**Product**
A self-propelled glazing robot of the 350 kg class. It picks up glass panes with vacuum cups, drives them across a site and sets them in their frames. One operator walks behind it or rides on it.

**Who needs it, and why**
Glazing contractors and hire firms. Panes have outgrown what four people can carry, and a crane can't work indoors.

**Handling**
- Payload 350 kg
- Pane's centre up to 1.9 m above the floor
- Tilt 15° forward and 25° back; turn all round in its own plane
- Final sideways adjustment of 40 mm
- Panes up to 90 kg may also face sideways
- Power for other front tools: one pair of 1/4 in. oil quick couplings

**Safety**
- EN 13155: holding force at least twice the load
- Losing one pump or hose must not drop the pane

**Getting about**
- 4 km/h; four hours' mixed work on a charge; 12 V system
- Charges from 115 or 230 V
- Carries a rider of 1,000 N
- Mass 580 kg
- Unladen and stripped by hand tools, passes a 900 mm doorway
- No higher than 1.4 m when lowered, for closed vans
- Rough floors, dust, rain

**Volume and cost**
- 120 a year
- Works cost under €18,000

**Our means**
A general fabrication firm: sheet, plate and tube work, machining, welding, painting and assembly. Foundries, forges, moulders, platers, electronics assemblers and hydraulics dealers supply us.

The designer's answer:

**What tips it**

The glass weighs 3.43 kN and hangs in front of the front wheels, so balance comes first. A counterbalanced vehicle suits better than outriggers, which would stand where the wall is. The front axle goes as far forward as I can get it, at 950 mm ahead of the column, and batteries, pump and ballast go behind it.

I estimate 626 kg in all, with the centre of mass 517 mm behind the axle. With the boom at 20° and long cup stems, the cup faces stand 887 mm ahead of it. The machine tips at 626 × 517 / 887 = 365 kg. With a margin of 1.5 that allows 240 kg, not 350. Leaving out the 285 mm stems shortens the overhang to about 600 mm: 626 × 517 / (602 × 1.5) = 358 kg. That is the full load with 2% over on an estimated mass, so a tipping test must confirm it. So the stems are removable, and a load limiter keeps a chart. It reads the pane's weight from two load cells under the chain anchors and the overhang from the tilt cylinder's pressure.

The ballast is eight grey iron weights of about 21 kg. They hang beside and behind the column, centred some 1,090 mm behind the axle. One 167 kg block would need a crane. At 960 a year a sand-casting pattern pays, and the hook and hand hole come with the casting. The shape is parted in its middle plane with 1.5° of draft outside and 3° inside.

**Keeping the pane upright while it rises**

A forklift mast on the chassis would have to telescope in stages to fold under 1.4 m and still bring a pane to 1.9 m, and it couldn't reach over a sill. A plain boom reaches, but over its 60° of travel the operator would have to correct the pane's tilt by 60°. I choose a boom with a parallel link 195 mm above it, and make the link itself the tilt cylinder. The mast then keeps its attitude by geometry, and one cylinder does two jobs.

The mast tilts 20° forward and 30° back. The worst pull comes with the boom at 45°, the mast fully forward and the hoist up. The load's arm is then about 0.90 m: 3.43 × 0.90 = 3.1 kN m, plus some 0.35 for mast and frame. On the least lever, 88 mm at the mechanical stop 1° further on, that asks 39 kN. A 63/32 cylinder at 180 bar pulls 2,313 mm² × 18 MPa = 41.6 kN. The 6% left must cover seal friction and a guessed mast weight, so the limiter must allow less there. That stop, behind the limiter, is a bar on the mast that meets a heel under the boom.

The lift cylinder has a 50 mm bore: 35.3 kN on a least lever of about 255 mm gives 9.0 kN m. Full load on the extended, level boom asks about 5.6.

The boom is two nested S355 tubes, 60 × 90 × 4 and 50 × 70 × 5, with 75 mm of extension. The weakest section of the inner tube is at its locking hole. With the full load, level and extended, bending gives 2.16 kN m / 12.7 cm³ = 170 MPa. The extension cylinder takes the boom's thrust 75 mm to one side, and 16 kN × 75 mm / 15.1 cm³ adds 80. Some 250 MPa leaves S355 a factor of 1.4 before it yields. With boom and hoist up and the mast fully forward, though, the thrust alone gives 41 kN × 75 mm / 15.1 cm³ = 204 MPa. Upright bending, side shift and the hole's notch add to that, so the tube's strength there has yet to be worked out.

The extension cylinder pushes 42.7 kN against about 25 with the mast upright, and about 41 with the boom and hoist up and the mast fully forward. Its 2,376 mm² piston nearly matches the tilt cylinder's rod side, so the two run in series and boom and link grow together.

At the boom's tip a short cross cylinder has a 40 mm through rod, which is also the mast's pivot. It gives 50 mm of side shift without a separate slide.

**A low mast and a hand-turned pane**

The mast is two folded channels with a ram between them. Two chains over the ram's head double its 250 mm stroke to 500, so the mast stays short. Four track rollers carry the carriage, and four smaller ones at the sides let it work with the head swung.

Swing and rotation could have motors. The cost aim decides against them: a balanced pane turns by hand if friction is low. The overhang pries the rotating discs apart with 1.6 kN m / 0.059 m = 27 kN. On a plain washer with a friction of 0.1 that would drag with 160 N m. Two needle thrust bearings remove nearly all of it. Plungers lock the rotation, the bars and the cup holders; a sprung bolt locks the swing.

**Losing half the vacuum**

Four 300 mm cups at -60 kPa hold about 3.5 kN each, allowing for a flattened lip: 14 kN in all. An upright pane hangs by friction; at 0.5 that leaves 7 kN, twice the load. Two circuits, each with its pump, tank and check valve, feed diagonal pairs of cups, so a failure leaves the pane held evenly about its middle. That pair keeps 3.5 kN against 3.43. Upright, 2% on an assumed friction doesn't show that the pane holds, so an alarm tells the operator to set the pane down. Tilted 15° forward, its weight also pulls 0.89 kN off the cups and it falls: 0.5 × (7 − 0.89) = 3.1 kN against 3.3. The frame must carry eight of these cups, four to a circuit and on two more uprights, which leaves 0.5 × (14 − 0.89) = 6.6 kN. Cups and uprights put some 30 kg more on the head, so the chart has to be worked out anew. With boom and hoist up and the mast fully forward they add 0.29 kN × 0.69 m / 0.088 m = 2.3 kN to the pulls on tilt and extension: the tilt has next to nothing left, and the extension falls short. At 15° the lever has grown to 103 mm and both suffice, so with the boom up the limiter must allow less than the full load past that. The stop button and the isolator leave the vacuum supply alone.

When only two cups carry, a stem's 24.8 mm stud sees 1,717 N × 0.331 m = 568 N m, or 380 MPa. That would yield S355, so the stems are 42CrMo4, heat-treated to yield at some 750. With eight cups four still carry and the stress halves, but twice the load would bring it back.

**Wheels and power**

A bought transaxle drives foam-filled twin wheels. With 976 kg on the front axle, each half shaft bends with 4.8 kN × 108 mm at its hub: 82 MPa on 40 mm, before the keyway's notch. On a rough floor the outer tyre may bear alone, 162 mm out: 124 MPa, with 488 kg on a wheel rated for 340. The shaft's fatigue life and the wheel's brief overload are to be worked out with their makers. Its rated 110 N m gives 550 N at the tyres against about 320 N of rolling drag with a rider; the 320 N m peak is for short ramps, whose slope is to be worked out.

The rear wheels steer, through a shaft inside the column. Unladen, they carry 335 kg, and a rider behind them adds about 145. With the boom fully up it comes to 515, which needs two wheels of 300 kg, close together on one kingpin. The handbrake's shoe is a ring about the kingpin, so it presses on both tyres at every lock.

For the axes, electric screws would each need their own motor for up to 42 kN. One 1.6 kW oil pump, a four-lever valve and catalogue cylinders cost less. A diverter on the fourth spool feeds the tool couplings. Two 73 Ah batteries give 146 Ah, a mean of 36 A over four hours if drained flat, or 29 A with a fifth left in to spare them.

**How 120 a year are made**

Stamping dies and large castings don't pay at this number. The structure is laser-cut S355 plate and sawn tube, welded; covers are folded from 2 mm sheet; pins and hubs are turned. Pivot bores in the column are finished before it goes into the chassis, while it can still be handled. The cup frame is zinc plated, because its sliding bars would wear paint off.

Hoses to the boom's tip and the mast run through a two-part duct on the boom, whose lengths slide with 1.3 mm of play all round. Coiled hoses follow the cups. The switches sit on a fixed dash, so the cover lifts off without wires.

Chassis and column come first, then transaxle and steering unit from below, then batteries, pump and the electrics shelf from above. Weights, boom and link follow. The mast is built on a bench and goes on complete; the cup frame, dash and cover come last.

**Against the brief**

- Payload 350 kg: met only in part. With stems the boom must stand at 45°; at 20° they allow 240 kg and level 220, or 170 with the boom extended, the mast fully forward and the hoist up. With straight cups it is 350 from 20° up and 315 level. All but the 170 need an upright mast; what 15° forward with the hoist up allows is to be worked out. These are estimates for four cups and dry glass, to be tested; on its wet setting the limiter allows less. Even with four, full load with stems on a level boom would take 130 × 1.5 × 954 / 1,090 = 171 kg more ballast, and rear wheels for 515 + 171 × 1,090 / 967 = 708 kg: does this chart serve the buyer?
- Pane's centre: met, 2.12 m with the boom in, and the chart allows 350 kg there.
- Tilt: met, 20° and 30°. Full turn: the joint has no stop; whether the coiled hoses follow it is to be tested. Side adjustment: met, 50 mm.
- Sideways pane: limiter set at 100 kg; stability to be tested.
- Oil couplings: met, one 1/4 in. pair on the boom.
- Twice the load: missed with four cups. They give 2.04 on an upright pane at a friction of 0.5, but 1.86 at 15° forward; eight double both. Wet glass grips less and is to be tested with one circuit off. That test fixes a lower setting, on which the limiter starts; the dash's left button, held while the key is turned on, sets it for dry glass.
- One circuit lost: missed with four cups at 15° forward; upright, not shown, with 3.5 kN against 3.43. With eight it holds; to be tested.
- Speed: met without a pane, 350°/s on a 200 mm radius is 4.4 km/h; with one, travel is held to 1.5.
- 12 V: met. Mains: the charger takes both voltages, but its 13 A plug needs an adapter for 115 V, which isn't in the model yet. Four hours: not shown; the work's mean draw is to be set against the 29 A, then tested.
- Rider: met with the mast upright, the rear wheels at about 80% of their rating with the boom at 20° and 86% with it fully up and no pane. Wheels of 250 kg each would then be some 3% over, and a rider may forget to lower the boom.
- Mass 580 kg: missed, at an estimated 626. Eight cups and their uprights make it about 656. Taking out ballast would cut the chart further, by 76 × 1,090 / (887 × 1.5) = 62 kg at 20°: would the buyer rather have the heavier machine?
- Doorway: met at about 795 mm, with outer wheels and cup bars off and the crossbar turned upright. Eight M12 × 25 screws, kept in the manual case, then hold the inner wheels; the working ones are 130 mm long, to reach through the outer wheels' drums. In working trim the crossbar makes it at least 1,050 wide, and eight cups, four abreast, some 1,200.
- Lowered height: met, about 1,240 mm.
- Site conditions: foam-filled tyres, a sealed kingpin and sealed track rollers are meant for them; rough floors, dust and rain to be tested.
- Cost: not costed; parts and hours must be added up against €18,000 before release. Hand-turned axes, laser-cut plate and catalogue hydraulics serve it.

**Four cups are too few**

The model below still has four cups and their chart. Before its release I have to work out where two more uprights sit on the crossbar, the hoses and manifold ports for four more cups, and the new chart.

design.py (build123d, millimetres) builds the pieces and their assembly, and ends with product, the parts list, where each made piece names the folder of its shop programs. Its other words: bodies: what moves as one, the first standing still; joins: how the copies of a body hold; joints: a tree, each at 0 in the pose drawn; after: joints that move first; flexible: thin and springy; stops: copies that meet at the end of a range; loops: pins that close a linkage; couples: gears, screws, belts and cables; followers: pushed along until they touch; rolls: how it runs on the floor; springs: their two ends; cables: drawn only; order: each copy with the way it comes from, and how far; show: about six seconds of the product at work; along: threaded on before the wire is fixed; carries: the load of its use; yearly: how many are made in a year; spec: the ratings, loads, sizes and flows of such a product; turn: leaves its place by turning; drives: what moves each axis; tools: tool points with their payload. Part 1 of 7:

FILE: design.py
"""Self-propelled glazing robot, 350 kg class, with ride-on platform and twin front wheels.

x points right, y forward, z up; the origin is on the floor under the column.
Plates are drawn flat on XY; a plate that stands fore and aft has the machine's y as its X and z as its Y.
Outlines are lists of corners, (x, y) or (x, y, radius).
"""

import math
from functools import cache

from build123d import *


# ---------------------------------------------------------------- axes, and the pose as drawn
AXLE_Y, TYRE_R = 950, 200
STEER_Y, REAR_TYRE_R = -17, 130
STEER_POSE, STEER_LOCK = -6, 60
PIVOT_Y, BOOM_PIVOT_Z, PIVOTS_APART = 12, 865, 195  # boom and link form a parallelogram
BOOM_LENGTH, BOOM_POSE, BOOM_LOW, BOOM_HIGH = 1105, 20, -15, 45
EXTENSION = 75
TILT_POSE, TILT_FORWARD, TILT_BACK = 3, 20, 30
TILT_STOP = BOOM_HIGH + TILT_FORWARD + 1  # mast and boom fold no further, which is short of the link's dead centre
SHIFT = 50
HOIST = 500
SWING_Y, HEAD_Z, SWING = 219, -24, 90  # swing pin and rotation axis, from the mast's pivot
PLUG_AT = (90, -235, 872)  # the charger's plug hangs over the handlebar
PLATFORM_Y, PLATFORM_Z, PLATFORM_FOLD = -185, 195, 56

# ---------------------------------------------------------------- fits and fastenings
PIN_D, PIN_PLAY, BUSH_D = 25, 0.04, 28  # 25 f7 pins in wrapped bushes 25 x 28
END_PLAY = 0.25  # at each end of a pin
CUT_PLAY = 0.3  # a bar in a laser-cut hole
LEAD_IN = 0.8
EDGE_BREAK = 0.3  # plates and tubes that a hand meets and that are too long for the tumbler are brushed to this after cutting
PRESS = 0.04  # bushes come so much larger than their holes; spring pins some tenths
COARSE = {3: 0.5, 4: 0.7, 5: 0.8, 6: 1, 8: 1.25, 10: 1.5, 12: 1.75, 16: 2, 20: 2.5}
CLEAR = {3: 3.2, 4: 4.5, 5: 5.5, 6: 6.6, 8: 9, 10: 11, 12: 13}
SUNK = {5: 11.2, 6: 13.4, 8: 17.9, 10: 22.4}  # countersinks for ISO 10642
G14_D, G14_PITCH = 13.157, 1.337  # G1/4 ports
SPRING_PIN_D, PEG_D, CLIP_WIRE = 8, 6, 4
PIN_HEAD, PIN_HEAD_T, PIN_PEG = 7, 6, 7  # a clevis pin's head stands out so far; a spring pin beside its flat keeps it from turning
PLUNGER_D, PLUNGER_PITCH, PLUNGER_PIN, PLUNGER_TRAVEL, PLUNGER_THREAD, PLUNGER_NUT = 16, 1.5, 10, 12, 26, 8  # index plunger M16x1.5
PLUNGER_AF, PLUNGER_HEX, PLUNGER_KNOB, PLUNGER_KNOB_H = 19, 8, 31, 29
INDEX_HOLE, INDEX_SINK, PLUNGER_BOSS_D = 10.5, 13.5, 25  # the countersink leads the pin in
TRIM_WALL, TRIM_DEEP = 0.6, 4  # edge strips where hoses pass sheet metal

# ---------------------------------------------------------------- chassis
BELLY, SIDE_TOP, SIDE_T, FLOOR_T = 152, 365, 6, 6
FLOOR = BELLY + FLOOR_T
BOX_REAR, BOX_HALF, FLARE, SIDE_R = 216, 239, 5, 8  # the body widens toward its nose
FLOOR_FRONT = 780
NOSE_REAR, NOSE_FRONT, NOSE_Z, NOSE_T = 720, 1040, 243, 4
WALL_EAR_X, WALL_EAR_TOP = (70, 215), 388
COVER_SCREW_X, DASH_SCREW_XS, COVER_SCREW_Z = 75, (85, 200), 375
MAINS_ENTRY, GLAND_THREAD = (120, 332), (20, 1.5)  # the mains lead's cord grip
RAIL_X, RAIL_T, DECK_Z, DECK_T = 214, 20, 300, 10
RAIL_KNEE, RAIL_TOE = -139, 52  # the slope's top; the toe, behind the platform's hinge
DECK_NOTCH_Y, DECK_HOLE = 95, 46
SPINE_X, SPINE_T = 40, 10
LIFT_FOOT = (245, 228)  # the lift cylinder's lower pin
SPINE_OUTLINE = [(-16, DECK_Z), (DECK_NOTCH_Y, DECK_Z), (DECK_NOTCH_Y, 280), (150, 235), (180, BELLY), (BOX_REAR + SIDE_T, BELLY), (BOX_REAR + SIDE_T, FLOOR),
                 (305, FLOOR), (305, 260, 30), (BOX_REAR, 350), (40, 480, 30), (-16, 480)]
TIE_SIZE, TIE_T, SHELF_Z = 30, 5, 385
EARTH_X, EARTH_WASHER_T, EARTH_LUG_T, EARTH_LUG_LONG = -235, 1.2, 0.8, 20  # on a spot masked from the paint
AXLE_TUBE_D, AXLE_PAD_X, AXLE_BOLTS_APART, AXLE_PAD_TOP = 60, 245, 88, 36
SEAT_T, SEAT_LONG, SEAT_INNER = 12, 116, 222

COLUMN_SIZE, COLUMN_T, COLUMN_TOP, CAP_T = 80, 5, 1112, 8
BOSS_D, BOSS_LENGTH, BUSH_LENGTH = 35, 91, 25
EYE_WIDE, EYE_HIGH, EYE_HOLE, EYE_Y, EYE_T = 56, 70, 28, 28, 10
LOCK_STOP, LOCK_STOP_H, LOCK_STOP_R = 12, 16, 28  # the stem's heel meets one at each steering lock

# ---------------------------------------------------------------- counterweights
HANG = (-64, 538)
HANG_BAR_D = 25
HANGER_X, HANGER_T = 19, 10
HANGER_OUTLINE = [(-40, 500), (-40, 632), (-98, 632, 22), (-98, 500, 22)]
WEIGHT_T, WEIGHT_PITCH, WEIGHT_X, WEIGHTS_A_SIDE, WEIGHT_DRAFT = 56, 57, 41, 4, 1.5
HOOK_HALF = HANG_BAR_D / 2 + 1.5  # room for the casting's scatter and two coats of paint
WEIGHT_OUTLINE = [(62, -14, 6), (62, 28, 20), (26, 64, 20), (-207, 64, 125), (-207, -216, 120), (48, -216, 8), (48, -149, 8), (13, -124, 15), (6, -74, 30),
                  (-HOOK_HALF, -30, 20), *[(side * HOOK_HALF, HANG_BAR_D / 2, HOOK_HALF - 0.1) for side in (-1, 1)], (HOOK_HALF, -14, 6)]  # from the bar that it hooks on
WEIGHT_RECESS = [(-54, 80), (-54, 14, 10), (-146, -30, 10), (-225, 40)]
WEIGHT_HAND_HOLE = [(-58, 43, 8), (-58, 17, 8), (-145, -25, 8), (-172, 1, 8), (-130, 43, 70)]
WEIGHT_HANDLE_T = 22
REST_SIZE, REST_T, REST_Z, REST_END = 40, 4, 365, 262

# ---------------------------------------------------------------- body cover and what stands on it
COVER_T, COVER_KNEE, COVER_TOP, COVER_TOP_REAR, COVER_TOP_FRONT, COVER_R = 2, 414, 524, 338, 615, 3
COVER_LINE = [(BOX_REAR - COVER_T, SIDE_TOP), (BOX_REAR - COVER_T, COVER_KNEE), (COVER_TOP_REAR, COVER_TOP), (COVER_TOP_FRONT, COVER_TOP), (NOSE_REAR, COVER_KNEE), (NOSE_REAR, SIDE_TOP)]
COVER_SLOT_WIDE, COVER_SLOT_END, SLOT_TRIM = 92, 140, (6, 116)  # for the lift cylinder; along the rear slope
DASH_FLANGE, DASH_PLAY = 22, 0.5  # the rear slope stays on the chassis with its switches; the cover lies on its flange
HANDLE_AT, HANDLE_SIZE, HANDLE_WINDOW, HANDLE_SCREWS = (290, 482), (128, 56), (96, 38), (112, 42)
CASE_SIZE, CASE_AT, CASE_SCREWS = (320, 268, 46), (8, 476), (240, 190)
# places on the rear slope: across, and up from its lower edge
VACUUM_SWITCHES, VACUUM_SWITCH_CUT = [(85, 98), (127, 98)], 27
GRIP_SWITCH, GRIP_SWITCH_SCREWS = (188, 98), 36
BUTTONS, BUTTON_D = [(82, 142), (128, 142), (-156, 140)], 16
ISOLATOR, ISOLATOR_D = (-155, 52), 25

HOOD_T, HOOD_R, HOOD_HALF, HOOD_SLOPE, HOOD_WALL, HOOD_LEAN = 2, 2, 155, 100, 31, 60
HOOD_TOP, HOOD_SKIRT, HOOD_WING, HOOD_WING_SPAN, HOOD_DOWN = 105, 80, 57, (-28, 8), 10
HOOD_NOTCH = (60, 36)
HOOD_SCREW_DOWN = 20  # along the rail's slope

# ---------------------------------------------------------------- platform, from its hinge
PLATFORM_HALF, PLATFORM_LONG, PLATFORM_CORNER, RIM_T, RIM_R = 240, 395, 58, 5, 6
RIM_SIDE = [(36, -38, 34), (36, 48, 34), (-60, 48), (-72, 36), (-400, 36), (-400, -7), (-315, -7), (-60, -38)]
TREAD_Z, TREAD_T, TREAD_NOTCH = 33, 4, (180, -100)
PLATFORM_STOP_T, PLATFORM_STOP_Z = 8, (-35, 48)
STRIP_WIDE, STRIP_PITCH, STRIP_FIRST, STRIP_HALF, STRIP_T = 46, 94, -174, 230, 1
PLATFORM_PIVOT_D, PLATFORM_PIVOT_HEAD, PLATFORM_PLAY = 20, (40, 4), 0.75
DETENT_UP, DETENT_D, DETENT_LONG, BALL_D, BALL_OUT, DIMPLE_D, DIMPLE_DEEP = 42, 16, 24, 10, 3.5, 8.5, 1  # two ball plungers hold it folded with 18 N m; its weight pulls with 8

# ---------------------------------------------------------------- front wheels and drive
WHEEL_X, TWIN_APART, TYRE_WIDE, RIM_SEAT_R, RIM_FLANGE_R, RIM_WIDE, DISC_T = 345, 108, 100, 101.5, 114, 78, 4
TREAD_BLOCKS = 36
WHEEL_SPIGOT, WHEEL_PCD, WHEEL_SCREWS = 60, 100, 4  # hub face: 4 x M12 on 100, spigot 60
SHAFT_D, KEY_WIDE, KEY_HIGH, KEY_LONG, KEY_TOP = 40, 12, 8, 45, 23  # key DIN 6885 12 x 8
HUB_X, HUB_D, HUB_FLANGE_D, HUB_FLANGE_T = 291, 70, 130, 20
HUB_FACE = WHEEL_X - DISC_T / 2
HUB_END = HUB_FACE + 2 * DISC_T
DRUM_BORE, DRUM_RECESS, HUB_WASHER = 48, 10, (50, 17, 3)
MOTOR_AT, MOTOR_D = (-100, 15), 110  # from the axle

# ---------------------------------------------------------------- steering
REAR_WHEEL_X, REAR_WHEEL_WIDE, REAR_AXLE_D = 84, 87, 20
KINGPIN_HEAD_D, KINGPIN_FOOT, KINGPIN_D, KINGPIN_THREAD, KINGPIN_TOP = 45, 108, 25, 20, 338
TAPER_OD, TAPER_T, TAPER_CUP, TAPER_RACE = 47, 15, 11.5, (37.5, 44)  # taper roller bearing 32005
CUP_SEAT, CONE_SEAT = TAPER_OD - 0.04, KINGPIN_D + 0.02
LOWER_CUP_Z, UPPER_CUP_Z = 177, 262
SEAL_SHAFT_D, SEAL_T, NIPPLE_Z, NIPPLE_LONG = 32, 7, 215, 6  # shaft seal 32 x 47 x 7 under the lower bearing
HOUSING_D, HOUSING_BORE, HOUSING_FOOT = 60, 40, BELLY
HOUSING_FLANGE, HOUSING_FLANGE_T, HOUSING_SCREWS = (156, 76), 10, (124, 46)
STEER_SHAFT_D, STEER_SOCKET_D, STEER_SOCKET_BORE, STEER_SOCKET_Z, STEER_SOCKET_TOP, COUPLING_Z = 20, 32, 18, 308, 425, 323
STEER_SHAFT_Z, SHAFT_PIN_Z, PIN_ACCESS_D, FUNNEL = 385, 405, 20, 4  # the shaft drops in from above and is pinned through the column's sides
STEER_HUB_D, STEER_HUB_Z, STEER_HUB_H, STEER_PIN_Z = 35, 1123, 45, 1145
BAR_D, BAR_T, BAR_SPAN, BAR_AT, STEM_T = 22, 2, (-235, 265), (-180, 1188), 10  # 22 mm handlebar
GRIP_D, GRIP_LONG, GRIP_STRETCH = 32, 112, 1.03
SWITCH_PLATE_X, SWITCH_PLATE, THROTTLE_X, THROTTLE_LONG = 80, (56, 50, 2), 110, 56

# ---------------------------------------------------------------- handbrake
BRAKE_Y, BRAKE_PIVOT_Z, BRAKE_CRANK, BRAKE_CRANK_POSE, BRAKE_THROW = -74.5, 585, 30, 45, 49  # 4 degrees past its dead centre
BRAKE_LEVER, BRAKE_LEVER_T, BRAKE_LEVER_WIDE, BRAKE_LEVER_POSE, BRAKE_KINK = 200, 6, 22, 6, (60, 15)
BRAKE_BAR, BRAKE_GUIDE, BRAKE_GUIDE_TOP, BRAKE_BAR_TOP, BRAKE_EYE_Z = 35, 40, 488, 496, 514
SHOE_D, SHOE_T, SHOE_Z = 220, 8, 263  # a ring about the kingpin, so that it lies on both tyres at every lock
BRAKE_SPRING_D, BRAKE_SPRING_FREE, BRAKE_SPRING_FITTED, BRAKE_GIVE = 25, 102, 93, 10  # 96 N/mm: 860 N as fitted, about 1400 N on the tyres
BRAKE_PLUNGER_TOP, BRAKE_PLUNGER_LONG, BRAKE_PIN_Z = 500, 45, 473
BRAKE_LINK_T, FRICTION_D, FRICTION_T, FRICTION_SQUEEZE = 3, 16, 3, 0.6
BRAKE_SPACER = HANGER_X - BRAKE_LEVER_T / 2 - FRICTION_T + FRICTION_SQUEEZE

# ---------------------------------------------------------------- control valve
VALVE_Y, VALVE_Z, VALVE_SIZE, VALVE_SCREWS = -155, 783, (176, 90, 62), (110, 60)
SPOOL_PITCH, SPOOLS, PORT_ROWS, SUPPLY_X = 34, 4, 21, 76
ELBOW_LOW, ELBOW_HIGH, ELBOW_REACH, ELBOW_AIM = 36, 58, 44, 50
LEVER_AT, LEVER_LONG, LEVER_THROW = (-80, 42), 202, 10
VALVE_SHELF_T, VALVE_SHELF_HALF, VALVE_SHELF_REAR = 8, 70, -255
GUARD_T, GUARD_WIDE, GUARD_Y, GUARD_KNEE, GUARD_BROW, GUARD_LIP = 4, 138, -272, 884, (-320, 966), (-294, 990)
GUARD_FOOT_Y, GUARD_WINDOW = -168, (110, 868, 72)  # wide, its sill, its head along the leaning panel
STAY_D, STAY_Z = 12, 954
STATION, STATION_BASE_H, STATION_H, STATION_SCREWS, STOP_Z = 68, 27, 53, (40, 54), 882  # stop station 68 x 68
LID_SCREWS, LID_PILLAR_D, LID_SCREW_HEAD, LID_THREAD = 55, 6.8, (6, 2.4), 9

# ---------------------------------------------------------------- boom: y along it from its pivot, z square to it
FORK_X, FORK_T, FORK_R = 46, 10, 40
BOOM_ROOT, BOOM_MOUTH, OUTER, OUTER_T = 102, 720, (60, 90), 4
INNER, INNER_T = (50, 70), 5
LIFT_LUG, LUG_T = (300, -70), 10
LUG_OUTLINE = [(150, -15), (150, -45), (300, -108, 60), (540, -45), (540, -15)]
PAD_SIZE, PAD_SHEET, PAD_SCREWS = (36, 60, 5.8), 6, 32  # faced to suit the tubes
TAIL_PAD_Y, MOUTH_PAD_Y = 142, 650
SIDE_PAD, SIDE_PAD_SPIGOT, SIDE_PAD_CHAMFER, SIDE_PAD_YS = (50, 0.65), 12, 0.3, (165, 590)  # bronze buttons in the inner boom's sides; 0.35 of play each takes up the tubes' scatter
LOCK_Y, LOCK_PIN_D, LOCK_PIN_LONG, LOCK_HEAD_D, LOCK_NECK, LOCK_COLLAR = 695, 20, 94, 28, (13, 11), 6
LOCK_PLATE, LOCK_PLATE_T, LOCK_SCREWS, LOCK_WASHER = 32, 15, (-22, 14), (12, 4.3, 1.6)  # the washers keep the screws' tips inside the boom's wall
ROOT_T = 12
# The extension cylinder lies on the boom's right, under the duct: none of its force fits inside the tube with its hoses
# Its piston has the area of the tilt cylinder's rod side within 3%
REACH_X, REACH_FOOT_Y, REACH_CLOSED, REACH_FORK = 75, 572, 204, 50
REACH_BARREL_D, REACH_BORE, REACH_ROD, REACH_BARREL, REACH_EYE_D = 65, 55, 30, (28, 169), 46
REACH_BLOCK, REACH_BLOCK_Y, REACH_SWITCH = (44, 70, 30), 100, (12, 14)
REACH_LUG_OUTLINE = [(OUTER[0] / 2 - REACH_X, -30), (23, -30, 12), (23, 24, 22), (-25, 24, 6), (-35, 110), (OUTER[0] / 2 - REACH_X, 110)]  # from their pins
ROD_LUG_OUTLINE = [(INNER[0] / 2 - REACH_X, -26), (23, -26, 22), (23, 32, 14), (-40, 72), (INNER[0] / 2 - REACH_X, 72)]
REACH_VALVE_AT, REACH_VALVE_SIZE, VALVE_PAD_T = (280, 13), (60, 50, 42), 10
DIVERTER_Y, DIVERTER_SIZE, DIVERTER_FEED_Z, DIVERTER_ROWS = 880, (56, 62, 42), -14, 24
BLOCK_SCREWS, BLOCK_COIL, HOSE_ENDS_APART, HOSE_END = 44, (30, 45), 22, 44  # of both solenoid valves on the boom
BOOM_SENSOR_Y, BOOM_SENSOR, BOOM_SENSOR_SCREWS = 125, (20, 40, 12), 28
TIP_PLATE, TIP_SCREWS, TIP_DOWEL = (122, 70, 12), (90, 40), 24
SHIFT_BLOCK, SHIFT_BORE, SHIFT_ROD, SHIFT_PISTON, SHIFT_BUSH, SHIM_T = (130, 70), 50, 40, 20, (44, 20), 1  # its rod is the mast's pivot and runs in two bushes
SHIFT_REAR, TIP_THREAD = 47, 16  # from the rod to the bolted face; 10 mm of wall stays behind the dowels
SHIFT_PORT, SHIFT_BANJO, SHIFT_TAIL, SHIFT_TAIL_DROOP = (14, -20), 17, 60, 5  # banjos, which clear the mast at full tilt and shift
HEEL_T, HEEL_FACE, HEEL_ROOT = 15, (135, 175), (110, 190)  # the mast's stop meets the heel; all from the mast's pivot
DUCT_X, DUCT, DUCT_SPAN, SLIDING_DUCT, SLIDING_DUCT_SPAN = 35, (40, 30), (160, 745), (35, 25), (560, 905)
DUCT_T, SLIDING_DUCT_T = 1.2, 1.5  # 1.3 of play all round takes up the scatter of the two weldments
DUCT_INSERT_DEEP, DUCT_INSERT_FLANGE = 10, 1.5
DUCT_Z = (OUTER[1] + DUCT[1]) / 2
DUCT_FOOT_LONG, DUCT_FOOT_T = 60, 10
OUTLET_Y, OUTLET_T, OUTLET_SCREWS, OUTLETS = 790, 5, (16, -14), [(4, -72), (4, -106)]
OUTLET_OUTLINE = [(-12, 28, 3), (-12, -45), (-16, -60), (-16, -124, 8), (26, -124, 8), (26, -62), (12, -36), (12, 28, 3)]

# ---------------------------------------------------------------- cylinders and link
LIFT_BARREL_D, LIFT_BORE, LIFT_ROD, PISTON, GLAND, SEAL_PLAY = 60, 50, 30, 30, 24, 0.1
TILT_BARREL_D, TILT_BORE, TILT_ROD, TILT_EYE_D = 73, 63, 32, 48
LIFT_CLOSED, LIFT_STROKE, LIFT_BARREL, LIFT_EYE_D = 484, 320, 445, 46
LIFT_VALVE, LIFT_VALVE_Y = (44, 70, 50), 365
TILT_VALVE, TILT_VALVE_Y, TILT_VALVE_LEAN, TILT_PORTS_Y = (60, 110, 32), 355, 50, (235, 435)
LINK_ROOT, LINK_HALF = 150, 38
YAW_Y, LINK_PLATE, LINK_PLATE_T, KEEPER_OFFSET = 118, (82, 148), 10, 22  # the link swivels on an upright pin as the mast shifts
LINK_FORK_OUTLINE = [(-35, -LINK_HALF, 37), (245, -LINK_HALF), (245, -12), (190, LINK_HALF), (-35, LINK_HALF, 37)]
TILT_BARREL_END, TILT_STROKE, TILT_OUT = 470, 250, 96
LINK_BAR_D, LINK_THREAD, LINK_EYE_R, LINK_EYE_T, SLEEVE_D = 32, 30, 42, 20, 40
BALL_OD, BALL_SPHERE, BALL_WIDE, RACE_WIDE, SPACER_TUBE = 62, 53, 28, 22, (45, 2)  # spherical plain bearing GE40
LINK_DECK, LINK_DECK_T, HORN_X = 80, 4, 18
RAIL_D, RAIL_WALL, RAIL_AT, RAIL_BEND_R = 18, 2, (225, -41), 36
RAIL_RUN, RAIL_DROP, RAIL_DROP_ANGLE, RAIL_HOOK, RAIL_CLIP_IN = 110, 140, 20, 80, 10

# ---------------------------------------------------------------- mast: y forward from its pivot, z along it
MAST_FOOT, MAST_TOP, MAST_HALF, MAST_REAR, MAST_FRONT, MAST_GAP, CHANNEL_T, CHANNEL_R, CHANNEL_CORNER = -205, 585, 108, 45, 170, 52, 8, 12, 15
CHEEK_X, CHEEK_T = 96, 10
CHEEK_FRONT = MAST_REAR + 1.6  # it meets the channel on its bend
CHEEK_OUTLINE = [(CHEEK_FRONT, MAST_FOOT), (CHEEK_FRONT, MAST_TOP), (34, MAST_TOP), (-38, 195, 120), (-22, 130), (-22, -55), (30, MAST_FOOT)]
CHEEK_WINDOWS = [[(2, 62, 5), (30, 62, 5), (30, 170), (2, 170)], [(-4, -62, 4), (28, -62, 4), (28, -160, 4)], [(-6, 245, 4), (28, 245, 4), (28, 375, 4), (17, 375, 4)]]
CHEEK_LOBE, CHEEK_EYE = 50, 47
FLANGE_D, FLANGE_T, FLANGE_HUB, FLANGE_NOSE, FLANGE_SCREW_R, FLANGE_SCREWS = 80, 8, 40, 25, 30, 3
MAST_FOOT_T, PIVOT_TIE, PIVOT_TIE_Z = 8, (35, 12), 50
STOP_BAR_Z, STOP_BAR_T, STOP_BAR_NOSE, STOP_BAR_END = -165, 20, 40, 18  # the tilt stop; its nose lies in the pivot's plane
MANIFOLD_SIZE, MANIFOLD_Z, MANIFOLD_TIE_Y, MANIFOLD_TIE_T = (190, 30, 40), 390, -4, 8
MANIFOLD_CIRCUITS = {-1: (-64, -20, 85), 1: (-85, 20, 64)}  # the rear and the front gallery's ports; diagonal cups share a circuit
MANIFOLD_SCREWS = (160, 34)
GALLERY_Y, GALLERY_Z, GALLERY_D, GALLERY_PLUG, RISER_Y, RISER_D = 7.5, 24, 8, (10, 1, 10), 3.5, 4
PORT_THREAD, PORT_DEEP, PORT_CORE = 10, 14, 11.8  # each port has a flat floor, from which its riser is drilled
TILT_SWITCH, TILT_SWITCH_AT, TILT_SWITCH_SCREWS = (20, 40, 24), (-39, 78), 28
STEADY_T = 12
RAM_Y, RAM_D, RAM_BORE, RAM_ROD, RAM_TOP, RAM_PORT_Z, RAM_HEAD = 88, 50, 40, 25, 458, -188, (25, 35, 90)
RAM_VALVE, RAM_VALVE_WAYS, RAM_COIL = (32, 30, 50), 35, (28, 40)  # its coil and its hose stand across it, clear of the boom
LOAD_CELL, ANCHOR_WASHER, ANCHOR_GAP, ANCHOR_STUD, ANCHOR_HIGH = (25, 8.2, 11), (16, 8, 3), 2, 38, 24  # the chains pull on two load cells under the ram's steady
BEACON_BASE, BEACON_LENS = (75, 36), (66, 44)
COUPLING_LONG, HOSE_GUARD_LONG, HOSE_D = 44, 72, 8
PULLEY_D, PULLEY_TREAD, PULLEY_T, PULLEY_AXLE, PULLEY_BUSH, PULLEY_UP = 75, 64, 15, 15, 17, 44  # the tread is five pitches of chain LL0822 across
CHAIN_D, CHAIN_GROOVE = 8, 9.5
PULLEY_R = (PULLEY_TREAD + CHAIN_D) / 2  # to the chain's middle
CHAIN_X = RAM_HEAD[0] / 2 + END_PLAY + PULLEY_T / 2
RAM_HEAD_Z = RAM_TOP + 6

# ---------------------------------------------------------------- carriage and swing bracket
CARRIAGE_Y, CARRIAGE_T, CARRIAGE_HALF, CARRIAGE_Z = 148, 12, 66, (-180, 80)  # behind the front flanges
ROLLER_D, ROLLER_T, ROLLER_X, ROLLER_PLAY, STUD_D = 62, 20.6, 67, 0.1, 25
UPPER_ROLLER = (MAST_FRONT - CHANNEL_T - ROLLER_D / 2 - ROLLER_PLAY, 40)
LOWER_ROLLER = (MAST_REAR + CHANNEL_T + ROLLER_D / 2 + ROLLER_PLAY, -150)
CARRIAGE_REAR = MAST_REAR + CHANNEL_T + 2  # the sides fill the channels, so the carriage can't rock back when it is lifted by its load
CARRIAGE_FOOT = MAST_FOOT + 10  # fully down it still hangs in its chains, so that it is weighed
CARRIAGE_SIDE_OUTLINE = [(CARRIAGE_Y, CARRIAGE_Z[0]), (CARRIAGE_Y, CARRIAGE_FOOT), (CARRIAGE_REAR, CARRIAGE_FOOT, 8), (CARRIAGE_REAR, -120, 20), (112, -30, 40), (CARRIAGE_REAR, 45, 15),
                         (CARRIAGE_REAR, CARRIAGE_Z[1], 8), (CARRIAGE_Y + CARRIAGE_T, CARRIAGE_Z[1]), (CARRIAGE_Y + CARRIAGE_T, CARRIAGE_Z[0])]
SIDE_ROLLER_D, SIDE_ROLLER_T, SIDE_STUD, SIDE_STUD_PLAIN, SIDE_ROLLER_PLAY = 32, 14, (12, 25), 12, 0.3  # cam followers KR32 run on the channels' webs
SIDE_ROLLER_X = MAST_HALF - CHANNEL_T - SIDE_ROLLER_PLAY - SIDE_ROLLER_D / 2
SIDE_LUG, SIDE_LUG_T, SIDE_LUG_AT = 26, 10, [(83, 68), (132, -180)]
ECCENTRIC_D, ECCENTRIC_THROW, ECCENTRIC_FLANGE, ECCENTRIC_AF = 18, 1.5, (25, 3), 22  # each side roller is set to its web, at the mast's open top
SWING_SENSOR, SWING_SENSOR_Z, SWING_SENSOR_OUT, SWING_SENSOR_NUT = (12, 35), 58, 2, (17, 4)  # it sees the tail of the bracket's top while the head is straight
ANCHOR_Z = -150
LUG_THICK, LUG_HALF, LUG_NECK, LUG_NOSE, LUG_CORNER, INDEX_R, EAR_R = 20, 48, 28, 22, 10, 34, 14.5
BOLT_THREAD, BOLT_PITCH, BOLT_D, BOLT_TRAVEL, BOLT_AF, BOLT_BOSS_D = 24, 2, 16, 20, 30, 32  # the swing lock
SWING_PIN_D, SWING_BUSH = 20, (23, 30, 1.5, 16.5)  # flanged bush: outside, flange, its thickness, length
SWING_CLIP_POSE = -55
BRACKET_HALF, BRACKET_INSIDE, BRACKET_T, BRACKET_SIDE_T, BRACKET_REACH, BRACKET_HORNS = 30, 76, 12, 8, 116, (34, 44)  # the upper horn clears the lug's ears
BRACKET_TAB, BRACKET_BITE = (56, 80), (12, 58)  # the tab's ends; centre and radius of the round cut-out
BRACKET_WINDOW = [(104, 12, 3), (104, 56, 3), (66, 56, 3), (84, 30, 40), (87, 12, 3)]
DISC_D, RED_DISC_T, FRAME_DISC_T, INDEX_CIRCLE, INDEX_STEPS = 200, 10, 15, 80, 12
# The pane's overhang pries the discs apart with about 30 kN; two needle thrust bearings take it, so that a hand turns the frame
FRONT_THRUST, REAR_THRUST, DUST_RING_T, DUST_PEG_X = (135, 100, 6), (42, PIN_D, 4), 5, 84
THRUST_T = FRONT_THRUST[2]
SPINDLE_HEAD, SPINDLE_COLLAR, SPINDLE_THREAD, SPINDLE_RUN_OUT = (45, 6), (42, 7), 28, 4

# ---------------------------------------------------------------- cup frame: y forward from the crossbar's axis
BAR_SIZE, BAR_WALL, CROSSBAR_WALL, CROSSBAR_CORNER, SLEEVE_SIZE, SLEEVE_WALL, ARM_WALL = 35, 4, 5, 3, 45, 4.5, 4
LINER, LINER_T = 32, 0.85  # PTFE-faced pads in the arms' sleeves leave 0.3 of play
CROSSBAR, UPRIGHT = 1050, 1020
CROSSBAR_HOLES, CROSSBAR_END_HOLE = (180, 280, 380, 480), 500
UPRIGHT_HOLES, HOLDER_STOP_Z = (215, 275, 335, 395), 497  # a screw's head keeps each holder on its bar
ARM_SLEEVE, ARM_OFFSET, ARM_LOCK_X = 110, 43, (-280, 180)  # the bar stands inward of its plunger
GUSSET, GUSSET_T = (64, 97), 6
HOLDER, HOLDER_Z = 190, (215, -335)
# A cup's stud fits the holder's socket or the stem between.
STEM_D, STEM_LONG, STEM_HOLLOW, SOCKET_LONG, SOCKET_BORE, CUP_STUD, STUD_FILLET = 35, 285, 200, 55, 25, (24.8, 45), 2.5
CUP_D, CUP_PLATE_D, CUP_PLATE_Z, CUP_DEEP, CUP_PORT, CLIP_HOLE_IN = 300, 236, (8, 22), 46, 75, 26
COIL_D, COIL_PITCH = 50, 27

# ---------------------------------------------------------------- under the cover
BATTERY_SIZE, BATTERY_AT, BATTERY_RIM, BATTERY_PLAY, BATTERY_LINER_T = (168, 258, 207), (157, 548), 6, 2.5, 3  # the cases scatter by 2; sponge tape in the frames takes that up
BATTERY_POSTS, POST_DS, POST_H = (56, 95), (19.5, 17.9), 18  # plus is the thicker, EN 50342
PACK_Y, PACK_SCREWS, PACK_BLOCK, PACK_MOTOR, PACK_TANK = 496, 82, (120, 56, 124), (114, 150), (124, 150, 205)
FILLER_AT, FILLER_D, FILLER_CAP, FILLER_TOP = (0, 645), 32, (42, 22), 425  # its cap stands above the shelf, in a notch that is open to the front
PUMP_SIZE, TANK_SIZE = (70, 120, 120), (90, 200)
PUMP_AT, TANK_AT, FLOOR_SCREWS = (108, 308), (190, 325), (100, 44)
POST_AT, POST_D = (160, 400), 16
SHELF_HALF, SHELF_T, SHELF_SPAN, SHELF_FRONT_SCREW, SHELF_NOTCH = 190, 3, (368, 716), 703, (50, 603)
PADS, PAD_D, PAD_SQUEEZE = [(x, y) for x in (-150, 150) for y in (520, 655)], 30, 2
# on the shelf: each unit's place, and how far its two screws are apart
CONTROLLER, CHARGER, CONTACTOR, FUSE, CHARGE_FUSE = ((-105, 470), 110), ((-125, 602), 110), ((0, 440), 44), ((0, 505), 40), ((0, 541), 40)
LINE_CONTACTOR, CONTROL_FUSE, LIMITER, SOUNDER, ALARM_BATTERY = ((-62, 398), 44), ((-122, 410), 40), ((0, 577), 96), ((0, 392), 30), ((173, 450), 16)
RELEASE_VALVES, RELEASE_SIZE, RELEASE_SCREWS = [(82, 397), (82, 462)], (54.5, 35, 22), [(-22.75, 13), (22.75, 13)]
BOARD_AT, BOARD_SIZE, BOARD_SCREWS, BOARD_LIFT = (123, 600), (130, 110, 1.6), (60, 100, 3, 2), 10
TERMINAL_ROW, TERMINAL_MOUTH = 48.5, (5.5, 4.5)  # the board's terminals stand along its rear and its front edge, with 40 mm free before their mouths
REAR_TERMINALS = {"pump 1": -47.5, "switch 1": -26.5, "pump 2": 12.5, "switch 2": 33.5}
FRONT_TERMINALS = {"supply": -49, "alarm": -34.5, "backup": -15, "selector": 17, "limiter": 44}

# Screws are 8.8 or 10.9, and go in with medium thread locker where they have no lock nut.
# Eight more, ISO4017 M12x25, lie in the manual case; they hold the inner wheels while the outer ones are off for a doorway.
STANDARD = {
    "Pin screw": "ISO7380 M10x20", "Pin screw washer": "ISO7089 M10", "Axle screw": "ISO4017 M10x25", "Wheel screw": "ISO4017 M12x130", "Hub screw": "ISO4017 M16x30",
    "Housing screw": "ISO7380 M10x20", "Kingpin washer": "ISO7089 M20", "Kingpin nut": "ISO10511 M20x1.5", "Rear axle screw": "ISO7380 M8x16",
    "Brake pivot screw": "ISO4762 M8x70", "Brake pivot nut": "ISO10511 M8",
    "Brake link screw": "ISO4762 M6x20", "Brake link nut": "ISO10511 M6", "Platform screw": "ISO10642 M10x25", "Hood screw": "ISO7380 M6x12",
    "Cover screw": "ISO7380 M6x8", "Handle screw": "ISO7380 M4x12", "Handle nut": "ISO10511 M4", "Case screw": "ISO7380 M5x12", "Earth screw": "ISO7380 M5x8",
    "Grip switch screw": "ISO7380 M4x16", "Floor screw": "ISO7380 M6x16", "Pack screw": "ISO4017 M10x20", "Shelf screw": "ISO7380 M6x10",
    "Unit screw": "ISO7380 M4x12", "Release valve screw": "ISO4762 M4x30", "Release valve nut": "ISO10511 M4",
    "Board screw": "ISO7045 M3x6", "Valve screw": "ISO4017 M8x25", "Station screw": "ISO7380 M4x8", "Tilt switch screw": "ISO7380 M4x16",
    "Tail pad screw": "ISO10642 M5x12", "Mouth pad screw": "ISO7380 M5x10", "Mouth pad washer": "ISO7089 M5", "Lock plate screw": "ISO4762 M4x20",
    "Outlet screw": "ISO4762 M5x10", "Tip screw": "ISO4017 M10x25", "Link screw": "ISO7380 M10x10", "Flange screw": "ISO4017 M8x16",
    "Rod screw": "ISO4762 M10x45", "Manifold screw": "ISO4762 M5x35", "Ram screw": "ISO4017 M12x25", "Pulley screw": "ISO7380 M6x12",
    "Roller screw": "ISO7380 M8x16", "Anchor nut": "ISO10511 M8", "Mast stop screw": "ISO4026 M8x25", "Throttle screw": "ISO4026 M5x12",
    "Spindle nut": "ISO10511 M20x1.5", "Holder stop": "ISO4762 M8x8", "Block screw": "ISO4762 M6x50", "Boom sensor screw": "ISO4762 M4x16", "Lid screw": "ISO7045 M3x30",
}

RIGHT, LEFT, AHEAD, BACK, UP, DOWN = (1, 0, 0), (-1, 0, 0), (0, 1, 0), (0, -1, 0), (0, 0, 1), (0, 0, -1)
SIDES = (-1, 1)
ON_BASE = (Align.CENTER, Align.CENTER, Align.MIN)
HANGING = (Align.CENTER, Align.CENTER, Align.MAX)


# ================================================================ drawing aids
def sin(angle):
    return math.sin(math.radians(angle))


def cos(angle):
    return math.cos(math.radians(angle))


def tan(angle):
    return math.tan(math.radians(angle))


def slant(start, end):
    return math.degrees(math.atan2(end[1] - start[1], end[0] - start[0]))


def body_half(y, inset=SIDE_T):
    """Half the body's width at y, so far inside its skin."""
    return BOX_HALF + (min(y, NOSE_REAR) - BOX_REAR) * tan(FLARE) - inset / cos(FLARE)


def body_plan(*stations, inset=SIDE_T):
    return both_ways([(body_half(y, inset), y) for y in stations])


def both_ways(corners):
    """An outline from its right half."""
    return [*corners, *[(-c[0], *c[1:]) for c in reversed(corners)]]


def grid(across, along, centre=(0, 0)):
    return [(centre[0] + i * across / 2, centre[1] + k * along / 2) for i in SIDES for k in SIDES]


def outline(corners):
    with BuildSketch() as sketch:
        Polygon(*[c[:2] for c in corners], align=None)
        for x, y, *radius in corners:
            if radius:
                fillet(sketch.vertices().sort_by_distance((x, y, 0))[0], radius[0])
    return sketch.sketch


def folded(line, thick, radius):
    """Section of a folded sheet: the line runs along one face, and the metal lies to its right."""
    points = [Vector(*p) for p in line]
    ways = [(b - a).normalized() for a, b in zip(points, points[1:])]
    near, far = [], []
    for point, a, b in zip(points, [ways[0], *ways], [*ways, ways[-1]]):
        other = point + Vector(a.Y + b.Y, -a.X - b.X) * thick / (1 + a.dot(b))
        radii = [(), ()] if a is b else [(radius,), (radius + thick,)][::1 if a.cross(b).Z > 0 else -1]
        near.append((point.X, point.Y, *radii[0]))
        far.append((other.X, other.Y, *radii[1]))
    return outline(near + far[::-1])


def bend(panel, start, end, angle, thick, radius):
    """The bend on an edge of a panel whose metal lies under its plane, and the plane of the flange beyond it."""
    edge = panel * Pos(*start) * Rot(0, 0, slant(start, end))
    centre = -(radius + thick) if angle > 0 else radius
    section = Face(Wire.make_polygon([(0, 0, 0), (math.dist(start, end), 0, 0), (math.dist(start, end), 0, -thick), (0, 0, -thick)]))
    metal = Solid.revolve(section, abs(angle), Axis((0, 0, centre), LEFT if angle > 0 else RIGHT))
    return edge * metal, edge * Pos(0, 0, centre) * Rot(-angle, 0, 0) * Pos(0, 0, -centre)


def break_edges(plate, radius, which=None):
    """Rounds the edges in which a plate's cut meets its two skins. Without a radius they stay as the laser leaves them."""
    if radius:
        fillet(list(filter(which, cut_edges(plate.part))), radius)


def cut_edges(plate):
    """A skin is one of the two largest faces, with all that runs on from it through bends."""
    faces_at = {}
    for face in plate.faces():
        for edge in face.edges():
            faces_at.setdefault(edge, []).append(face)
    skins, found = list(plate.faces().sort_by(SortBy.AREA)[-2:]), []
    for skin in skins:
        for edge in skin.edges():
            other = next(face for face in faces_at[edge] if face != skin)
            if skin.normal_at(edge @ 0.5).dot(other.normal_at(edge @ 0.5)) < cos(1):
                found.append(edge)
            elif other not in skins:
                skins.append(other)
    return found


def box_section(wide, high, wall, corner=None):
    corner = corner or 1.5 * wall
    with BuildSketch() as sketch:
        RectangleRounded(wide, high, corner)
        if corner > wall:
            RectangleRounded(wide - 2 * wall, high - 2 * wall, corner - wall, mode=Mode.SUBTRACT)
        else:
            Rectangle(wide - 2 * wall, high - 2 * wall, mode=Mode.SUBTRACT)
    return sketch.sketch


@cache
def tap_hole(d, depth, pitch=None):
    """A blind tapped hole below z = 0: the thread, three pitches of core hole, the drill's point."""
    pitch = pitch or COARSE[d]
    core, floor = round(d - pitch, 1) / 2, depth + 3 * pitch
    with BuildPart() as hole:
        revolve(Plane.XZ * outline([(0, 0), (d / 2, 0), (d / 2, -depth), (core, -depth), (core, -floor), (0, -floor - core / tan(59))]), Axis.Z)
    return hole.part


def drilled(d, depth):
    """A blind hole below z = 0, with the drill's point."""
    return turned([(0, 0), (d / 2, 0), (d / 2, -depth), (0, -depth - d / 2 / tan(59))])


def in_line(apart, way=RIGHT):
    return [(side * apart / 2 * way[0], side * apart / 2 * way[1]) for side in SIDES]


def on(point, up, across=None):
    """A place whose z points along up."""
    return Location(Plane(point, x_dir=across or (AHEAD if abs(up[0]) == 1 else RIGHT), z_dir=up))


def fore_aft(x):
    """A plate that stands fore and aft, its thickness to the right of x."""
    return on((x, 0, 0), RIGHT)


def across(y):
    """A plate that stands across, its thickness behind y."""
    return on((0, y, 0), BACK)


def pair(x, thick):
    return [fore_aft(-x - thick), fore_aft(x)]


def ends(half, y=0, z=0):
    """Two places on one line across the machine that face outward."""
    return [on((side * half, y, z), (side, 0, 0)) for side in SIDES]


def spot(frame, x=0, y=0, z=0):
    return (frame * Pos(x, y, z)).position


def heading(frame, way):
    return spot(frame, *way) - frame.position


def aim(start, end):
    """A frame at start whose y points to end."""
    return Pos(start) * Rot(slant((start.Y, start.Z), (end.Y, end.Z)), 0, 0)


def copies(piece, places, frame=Location()):
    return [frame * place * piece for place in places]


# ================================================================ the links' frames
BOOM = Pos(0, PIVOT_Y, BOOM_PIVOT_Z) * Rot(BOOM_POSE, 0, 0)
MAST = Pos(spot(BOOM, y=BOOM_LENGTH)) * Rot(TILT_POSE, 0, 0)
LINK = aim(Vector(0, PIVOT_Y, BOOM_PIVOT_Z + PIVOTS_APART), spot(MAST, z=PIVOTS_APART))
LINK_LENGTH = (spot(MAST, z=PIVOTS_APART) - LINK.position).length
LIFT = aim(Vector(0, *LIFT_FOOT), spot(BOOM, 0, *LIFT_LUG))
LIFT_LENGTH = (spot(BOOM, 0, *LIFT_LUG) - LIFT.position).length
BRACKET = MAST * Pos(0, SWING_Y, HEAD_Z)
DISC_Y = BRACKET_REACH + RED_DISC_T + THRUST_T
HEAD = BRACKET * Pos(0, DISC_Y + FRAME_DISC_T + BAR_SIZE / 2, 0)
ARMS = [HEAD * Pos(ARM_LOCK_X[0], 0, 0), HEAD * Pos(ARM_LOCK_X[1], 0, 0) * Rot(0, 180, 0)]
UPRIGHT_Y = (SLEEVE_SIZE + BAR_SIZE) / 2
HOLDERS = [HEAD * Pos(x - side * ARM_OFFSET, UPRIGHT_Y, z) for side, x in zip(SIDES, ARM_LOCK_X) for z in HOLDER_Z]
SOCKET_END = SOCKET_LONG - SLEEVE_SIZE / 2
SOCKETS = [holder * on(((SLEEVE_SIZE + STEM_D) / 2, SOCKET_END, 0), AHEAD) for holder in HOLDERS]
CUPS = [socket * Pos(0, 0, STEM_LONG) * Rot(0, 0, 180 * (k // 2)) for k, socket in enumerate(SOCKETS)]  # their ports face inward
STEER = Pos(0, STEER_Y, 0) * Rot(0, 0, STEER_POSE)
PLATFORM = Pos(0, PLATFORM_Y, PLATFORM_Z)
FLANKS = [Pos(side * BOX_HALF, BOX_REAR, 0) * Rot(0, 0, -side * FLARE) for side in SIDES]  # the body's two skins
DASH = Pos(0, *COVER_LINE[1]) * Rot(slant(COVER_LINE[1], COVER_LINE[2]), 0, 0)
RAIL_SLOPE = Pos(0, RAIL_KNEE, DECK_Z) * Rot(45, 0, 0)
VALVE = Pos(0, VALVE_Y, VALVE_Z)
SHELF = Pos(0, 0, SHELF_Z + SHELF_T)
BRAKE = Pos(0, BRAKE_Y, BRAKE_PIVOT_Z) * Rot(-BRAKE_LEVER_POSE, 0, 0)
CRANK_PIN = (BRAKE_Y + BRAKE_CRANK * sin(BRAKE_CRANK_POSE), BRAKE_PIVOT_Z - BRAKE_CRANK * cos(BRAKE_CRANK_POSE))
BRAKE_LINK = math.dist(CRANK_PIN, (BRAKE_Y, BRAKE_EYE_Z))
SPOOL_X = [(k - (SPOOLS - 1) / 2) * SPOOL_PITCH for k in range(SPOOLS)]
PIVOT_ZS = (BOOM_PIVOT_Z, BOOM_PIVOT_Z + PIVOTS_APART)
LOCK_STOPS = [Pos(0, STEER_Y, COLUMN_TOP + CAP_T) * Rot(0, 0, side * STEER_LOCK) * Pos(side * (STEM_T + LOCK_STOP) / 2, -LOCK_STOP_R) for side in SIDES]

BRAKE_STOP = spot(BRAKE * Rot(-BRAKE_THROW, 0, 0), 0, -26, (BRAKE_LEVER_WIDE + SPRING_PIN_D) / 2)
UNIT_SCREWS = [(x + side * apart / 2, y) for (x, y), apart in (CONTROLLER, CHARGER, CONTACTOR, FUSE, CHARGE_FUSE, LINE_CONTACTOR, CONTROL_FUSE, LIMITER, SOUNDER, ALARM_BATTERY) for side in SIDES]
RELEASE_SCREW_SPOTS = [(x + dx, y + dy) for x, y in RELEASE_VALVES for dx, dy in RELEASE_SCREWS]
BOARD_SCREW_SPOTS = [(BOARD_AT[0] + at.position.X, BOARD_AT[1] + at.position.Y) for at in GridLocations(*BOARD_SCREWS)]
SHELF_SCREWS = [(side * POST_AT[0], y) for side in SIDES for y in (POST_AT[1], SHELF_FRONT_SCREW)]
FLOOR_SCREW_SPOTS = [(side * x, y + k * apart / 2) for side in SIDES for (x, y), apart in zip((PUMP_AT, TANK_AT), FLOOR_SCREWS) for k in SIDES] + [(side * POST_AT[0], POST_AT[1]) for side in SIDES]
TILT_SWITCH_SPOTS = [(TILT_SWITCH_AT[0], TILT_SWITCH_AT[1] + k * TILT_SWITCH_SCREWS / 2) for k in SIDES]
PACK_SCREW_SPOTS = [(side * PACK_SCREWS / 2, PACK_Y) for side in SIDES]
STATION_SCREW_SPOTS = [(side * STATION_SCREWS[0] / 2, -STATION_SCREWS[1] / 2) for side in SIDES]
HORN_SCREW_SPOTS = [(side * STATION_SCREWS[0] / 2, side * STATION_SCREWS[1] / 2) for side in SIDES]
LID_SCREW_SPOTS = [(side * LID_SCREWS / 2, -side * LID_SCREWS / 2) for side in SIDES]
HOUSING_PEG_SPOTS = in_line(HOUSING_SCREWS[0])
ANCHORS = [(side * CHAIN_X, RAM_Y + k * PULLEY_R, z) for k, z in ((-1, MANIFOLD_Z + MANIFOLD_SIZE[2]), (1, ANCHOR_Z)) for side in SIDES]


# ================================================================ chassis
def side_plate(side, edge_break):
    skin = [(side * body_half(y, 0), y) for y in (BOX_REAR, NOSE_REAR, NOSE_FRONT)]
    with BuildPart() as plate:
        extrude(folded(skin[::-side], SIDE_T, SIDE_R), amount=SIDE_TOP, dir=UP)
        with BuildSketch(Plane.YZ):
            add(outline([(0, BELLY), (NOSE_FRONT, BELLY), (NOSE_FRONT, NOSE_Z, 10), (NOSE_REAR + NOSE_T / 2, SIDE_TOP), (0, SIDE_TOP)]))
            with Locations((AXLE_Y, TYRE_R - AXLE_TUBE_D)):  # the transaxle comes up into this slot
                SlotCenterToCenter(2 * AXLE_TUBE_D, AXLE_TUBE_D + 4, rotation=90, mode=Mode.SUBTRACT)
        extrude(amount=2 * BOX_HALF, both=True, mode=Mode.INTERSECT)
        break_edges(plate, edge_break)
    return plate.part


def make_left_side(edge_break=EDGE_BREAK):
    return side_plate(-1, edge_break)


def make_right_side(edge_break=EDGE_BREAK):
    return side_plate(1, edge_break)


def make_floor(edge_break=EDGE_BREAK):
    with BuildPart() as floor:
        extrude(outline(body_plan(BOX_REAR + SIDE_T, NOSE_REAR, FLOOR_FRONT)), amount=FLOOR_T)
        break_edges(floor, edge_break)
        with Locations(*FLOOR_SCREW_SPOTS):
            Hole(CLEAR[6] / 2)
        with Locations(*PACK_SCREW_SPOTS):
            Hole(CLEAR[10] / 2)
    return floor.part


def make_nose(edge_break=EDGE_BREAK):
    with BuildPart() as nose:
        extrude(Plane.YZ * folded([(NOSE_REAR, SIDE_TOP), (NOSE_FRONT, NOSE_Z), (NOSE_FRONT, BELLY)], NOSE_T, 6), amount=body_half(NOSE_REAR, SIDE_T + 0.12), both=True)
        break_edges(nose, edge_break)
    return nose.part


def make_left_wall():
    inner, outer = SPINE_X + SPINE_T, body_half(BOX_REAR)
    with BuildPart() as wall:
        extrude(outline([(inner, BELLY), (outer, BELLY), (outer, SIDE_TOP), (WALL_EAR_X[1], SIDE_TOP), (WALL_EAR_X[1], WALL_EAR_TOP, 6),
                         (WALL_EAR_X[0], WALL_EAR_TOP, 6), (WALL_EAR_X[0], SIDE_TOP), (inner, SIDE_TOP)]), amount=SIDE_T)
        with Locations(*[(x, COVER_SCREW_Z) for x in DASH_SCREW_XS]):
            Hole(6 / 2)
    return wall.part


def make_right_wall():
    with BuildPart() as wall:
        add(make_left_wall())
        with Locations(MAINS_ENTRY):
            Hole(GLAND_THREAD[0] / 2)
    return wall.part


def make_rail(edge_break=EDGE_BREAK):
    toe = PLATFORM_Y - RAIL_TOE  # the platform's stop bears here
    with BuildPart() as rail:
        extrude(outline([(BOX_REAR, BELLY), (BOX_REAR, DECK_Z), (RAIL_KNEE, DECK_Z), (toe, DECK_Z - (RAIL_KNEE - toe), 18), (toe, BELLY, 5)]), amount=RAIL_T)
        break_edges(rail, edge_break)
        with Locations((PLATFORM_Y, PLATFORM_Z)):
            Hole(10 / 2)
        with Locations((PLATFORM_Y, PLATFORM_Z + DETENT_UP)):
            Hole(DETENT_D / 2)
        with Locations(on((RAIL_KNEE - HOOD_SCREW_DOWN * cos(45), DECK_Z - HOOD_SCREW_DOWN * sin(45), RAIL_T / 2), (-1 / 2, 1 / 2, 0), UP)):
            add(tap_hole(6, 14), mode=Mode.SUBTRACT)
    return rail.part


def make_deck(edge_break=EDGE_BREAK):
    notch = SPINE_X + SPINE_T
    with BuildPart() as deck:
        with BuildSketch():
            add(outline(both_ways([(RAIL_X, RAIL_KNEE), (RAIL_X, BOX_REAR), (notch, BOX_REAR), (notch, DECK_NOTCH_Y)])))
            with Locations((0, STEER_Y)):
                Circle(DECK_HOLE / 2, mode=Mode.SUBTRACT)
            with Locations((0, BRAKE_Y)):
                RectangleRounded(BRAKE_BAR + 1.5, BRAKE_BAR + 1.5, 1, mode=Mode.SUBTRACT)
        extrude(amount=DECK_T)
        break_edges(deck, edge_break)
        with Locations(*grid(*HOUSING_SCREWS, (0, STEER_Y))):
            Hole(10 / 2)
        with Locations(*[(x, STEER_Y) for x, _ in HOUSING_PEG_SPOTS]):
            Hole(PEG_D / 2)
    return deck.part


def make_spine(edge_break=EDGE_BREAK):
    with BuildPart() as spine:  # welded to the column and reamed with it, before both go into the chassis
        extrude(outline(SPINE_OUTLINE), amount=SPINE_T)
        break_edges(spine, edge_break)
        with Locations(LIFT_FOOT):
            Hole(PIN_D / 2)
        with Locations((LIFT_FOOT[0] + PIN_D / 2 + PIN_PEG, LIFT_FOOT[1])):
            Hole(PEG_D / 2)
        with Locations((STEER_Y, SHAFT_PIN_Z)):
            Hole(PIN_ACCESS_D / 2 + 2)
    return spine.part


def make_front_tie():
    front = NOSE_REAR - COVER_T
    with BuildPart() as tie:  # angle; its corner is the origin
        extrude(Plane.YZ * outline([(0, 0), (TIE_SIZE, 0), (TIE_SIZE, TIE_T), (TIE_T, TIE_T), (TIE_T, TIE_SIZE), (0, TIE_SIZE)]), amount=2 * BOX_HALF, both=True)
        extrude(outline(both_ways([(body_half(front), 0), (body_half(front - TIE_SIZE), TIE_SIZE)])), amount=TIE_SIZE, mode=Mode.INTERSECT)
        with Locations(*[(side * POST_AT[0], front - SHELF_FRONT_SCREW) for side in SIDES]):
            Hole(6 / 2, TIE_T)
        with Locations((EARTH_X, front - SHELF_FRONT_SCREW)):
            Hole(5 / 2, TIE_T)
        with Locations(*[on((side * COVER_SCREW_X, 0, SHELF_Z - COVER_SCREW_Z), BACK) for side in SIDES]):
            Hole(6 / 2, TIE_T)
    return tie.part


def make_axle_seat():
    rear, front, wall = -SEAT_LONG / 2, SEAT_LONG / 2, body_half(AXLE_Y)
    with BuildPart() as seat:
        extrude(outline([(SEAT_INNER, rear, 6), (wall, rear), (wall, front), (SEAT_INNER, front, 6)]), amount=SEAT_T)
        with Locations(*[(AXLE_PAD_X, side * AXLE_BOLTS_APART / 2) for side in SIDES]):
            Hole(10 / 2)
    return seat.part


BATTERY_BAY = (*(size + 2 * BATTERY_PLAY for size in BATTERY_SIZE[:2]), 4)


def make_battery_frame():
    wide, long, _ = BATTERY_BAY
    with BuildPart() as frame:
        with BuildSketch():
            RectangleRounded(wide + 2 * BATTERY_RIM, long + 2 * BATTERY_RIM, BATTERY_RIM)
            RectangleRounded(*BATTERY_BAY, mode=Mode.SUBTRACT)
        extrude(amount=BATTERY_RIM)
    return frame.part


def make_battery_liner():
    with BuildPart() as liner:
        with BuildSketch():
            RectangleRounded(*BATTERY_BAY)
            offset(amount=-BATTERY_LINER_T, mode=Mode.SUBTRACT)
        extrude(amount=BATTERY_RIM)
    return liner.part


def make_column():
    with BuildPart() as column:
        extrude(box_section(COLUMN_SIZE, COLUMN_SIZE, COLUMN_T), amount=COLUMN_TOP - DECK_Z)
        with Locations(*[on((0, PIVOT_Y, z - DECK_Z), RIGHT) for z in PIVOT_ZS]):
            Hole((BOSS_D + 0.25) / 2)
        with Locations(on((0, -COLUMN_SIZE / 2, STAY_Z - DECK_Z), BACK)):
            Hole((STAY_D + 0.5) / 2, COLUMN_T)
        with Locations(on((0, STEER_Y, SHAFT_PIN_Z - DECK_Z), RIGHT)):
            Hole(PIN_ACCESS_D / 2)
    return column.part


def make_column_boss():
    with BuildPart() as boss:
        Cylinder(BOSS_D / 2, BOSS_LENGTH)
        Hole(BUSH_D / 2)
        chamfer(boss.edges().filter_by(GeomType.CIRCLE), LEAD_IN)
    return boss.part


def make_column_cap():
    with BuildPart() as cap:
        with BuildSketch():
            RectangleRounded(COLUMN_SIZE, COLUMN_SIZE, 1.5 * COLUMN_T)
        extrude(amount=CAP_T)
        with Locations((0, STEER_Y)):
            Hole(SWING_BUSH[0] / 2)
    return cap.part


def make_steering_stop():
    with BuildPart() as stop:
        Box(LOCK_STOP, LOCK_STOP, LOCK_STOP_H, align=ON_BASE)
    return stop.part


def make_lifting_eye():
    with BuildPart() as eye:
        extrude(outline(both_ways([(EYE_WIDE / 2, 0), (EYE_WIDE / 2, EYE_HIGH, EYE_WIDE / 2 - 1)])), amount=EYE_T)
        with Locations((0, EYE_HIGH - EYE_WIDE / 2)):
            Hole(EYE_HOLE / 2)
    return eye.part


def make_hanger():
    with BuildPart() as hanger:  # carries the weights' bar and the handbrake lever
        extrude(outline(HANGER_OUTLINE), amount=HANGER_T)
        with Locations(HANG):
            Hole((HANG_BAR_D + CUT_PLAY) / 2)
        with Locations((BRAKE_Y, BRAKE_PIVOT_Z)):
            Hole(8.2 / 2)
        with Locations((BRAKE_Y, BRAKE_EYE_Z)):  # lets the links' lower screw in
            Hole(13 / 2)
        with Locations((BRAKE_STOP.Y, BRAKE_STOP.Z)):
            Hole(SPRING_PIN_D / 2)
    return hanger.part


HANG_BAR_END = WEIGHT_X + WEIGHTS_A_SIDE * WEIGHT_PITCH


def make_hang_bar():
    with BuildPart() as bar:
        Cylinder(HANG_BAR_D / 2, HANG_BAR_END - HANGER_X, align=HANGING)
        add(tap_hole(10, 21), mode=Mode.SUBTRACT)
    return bar.part
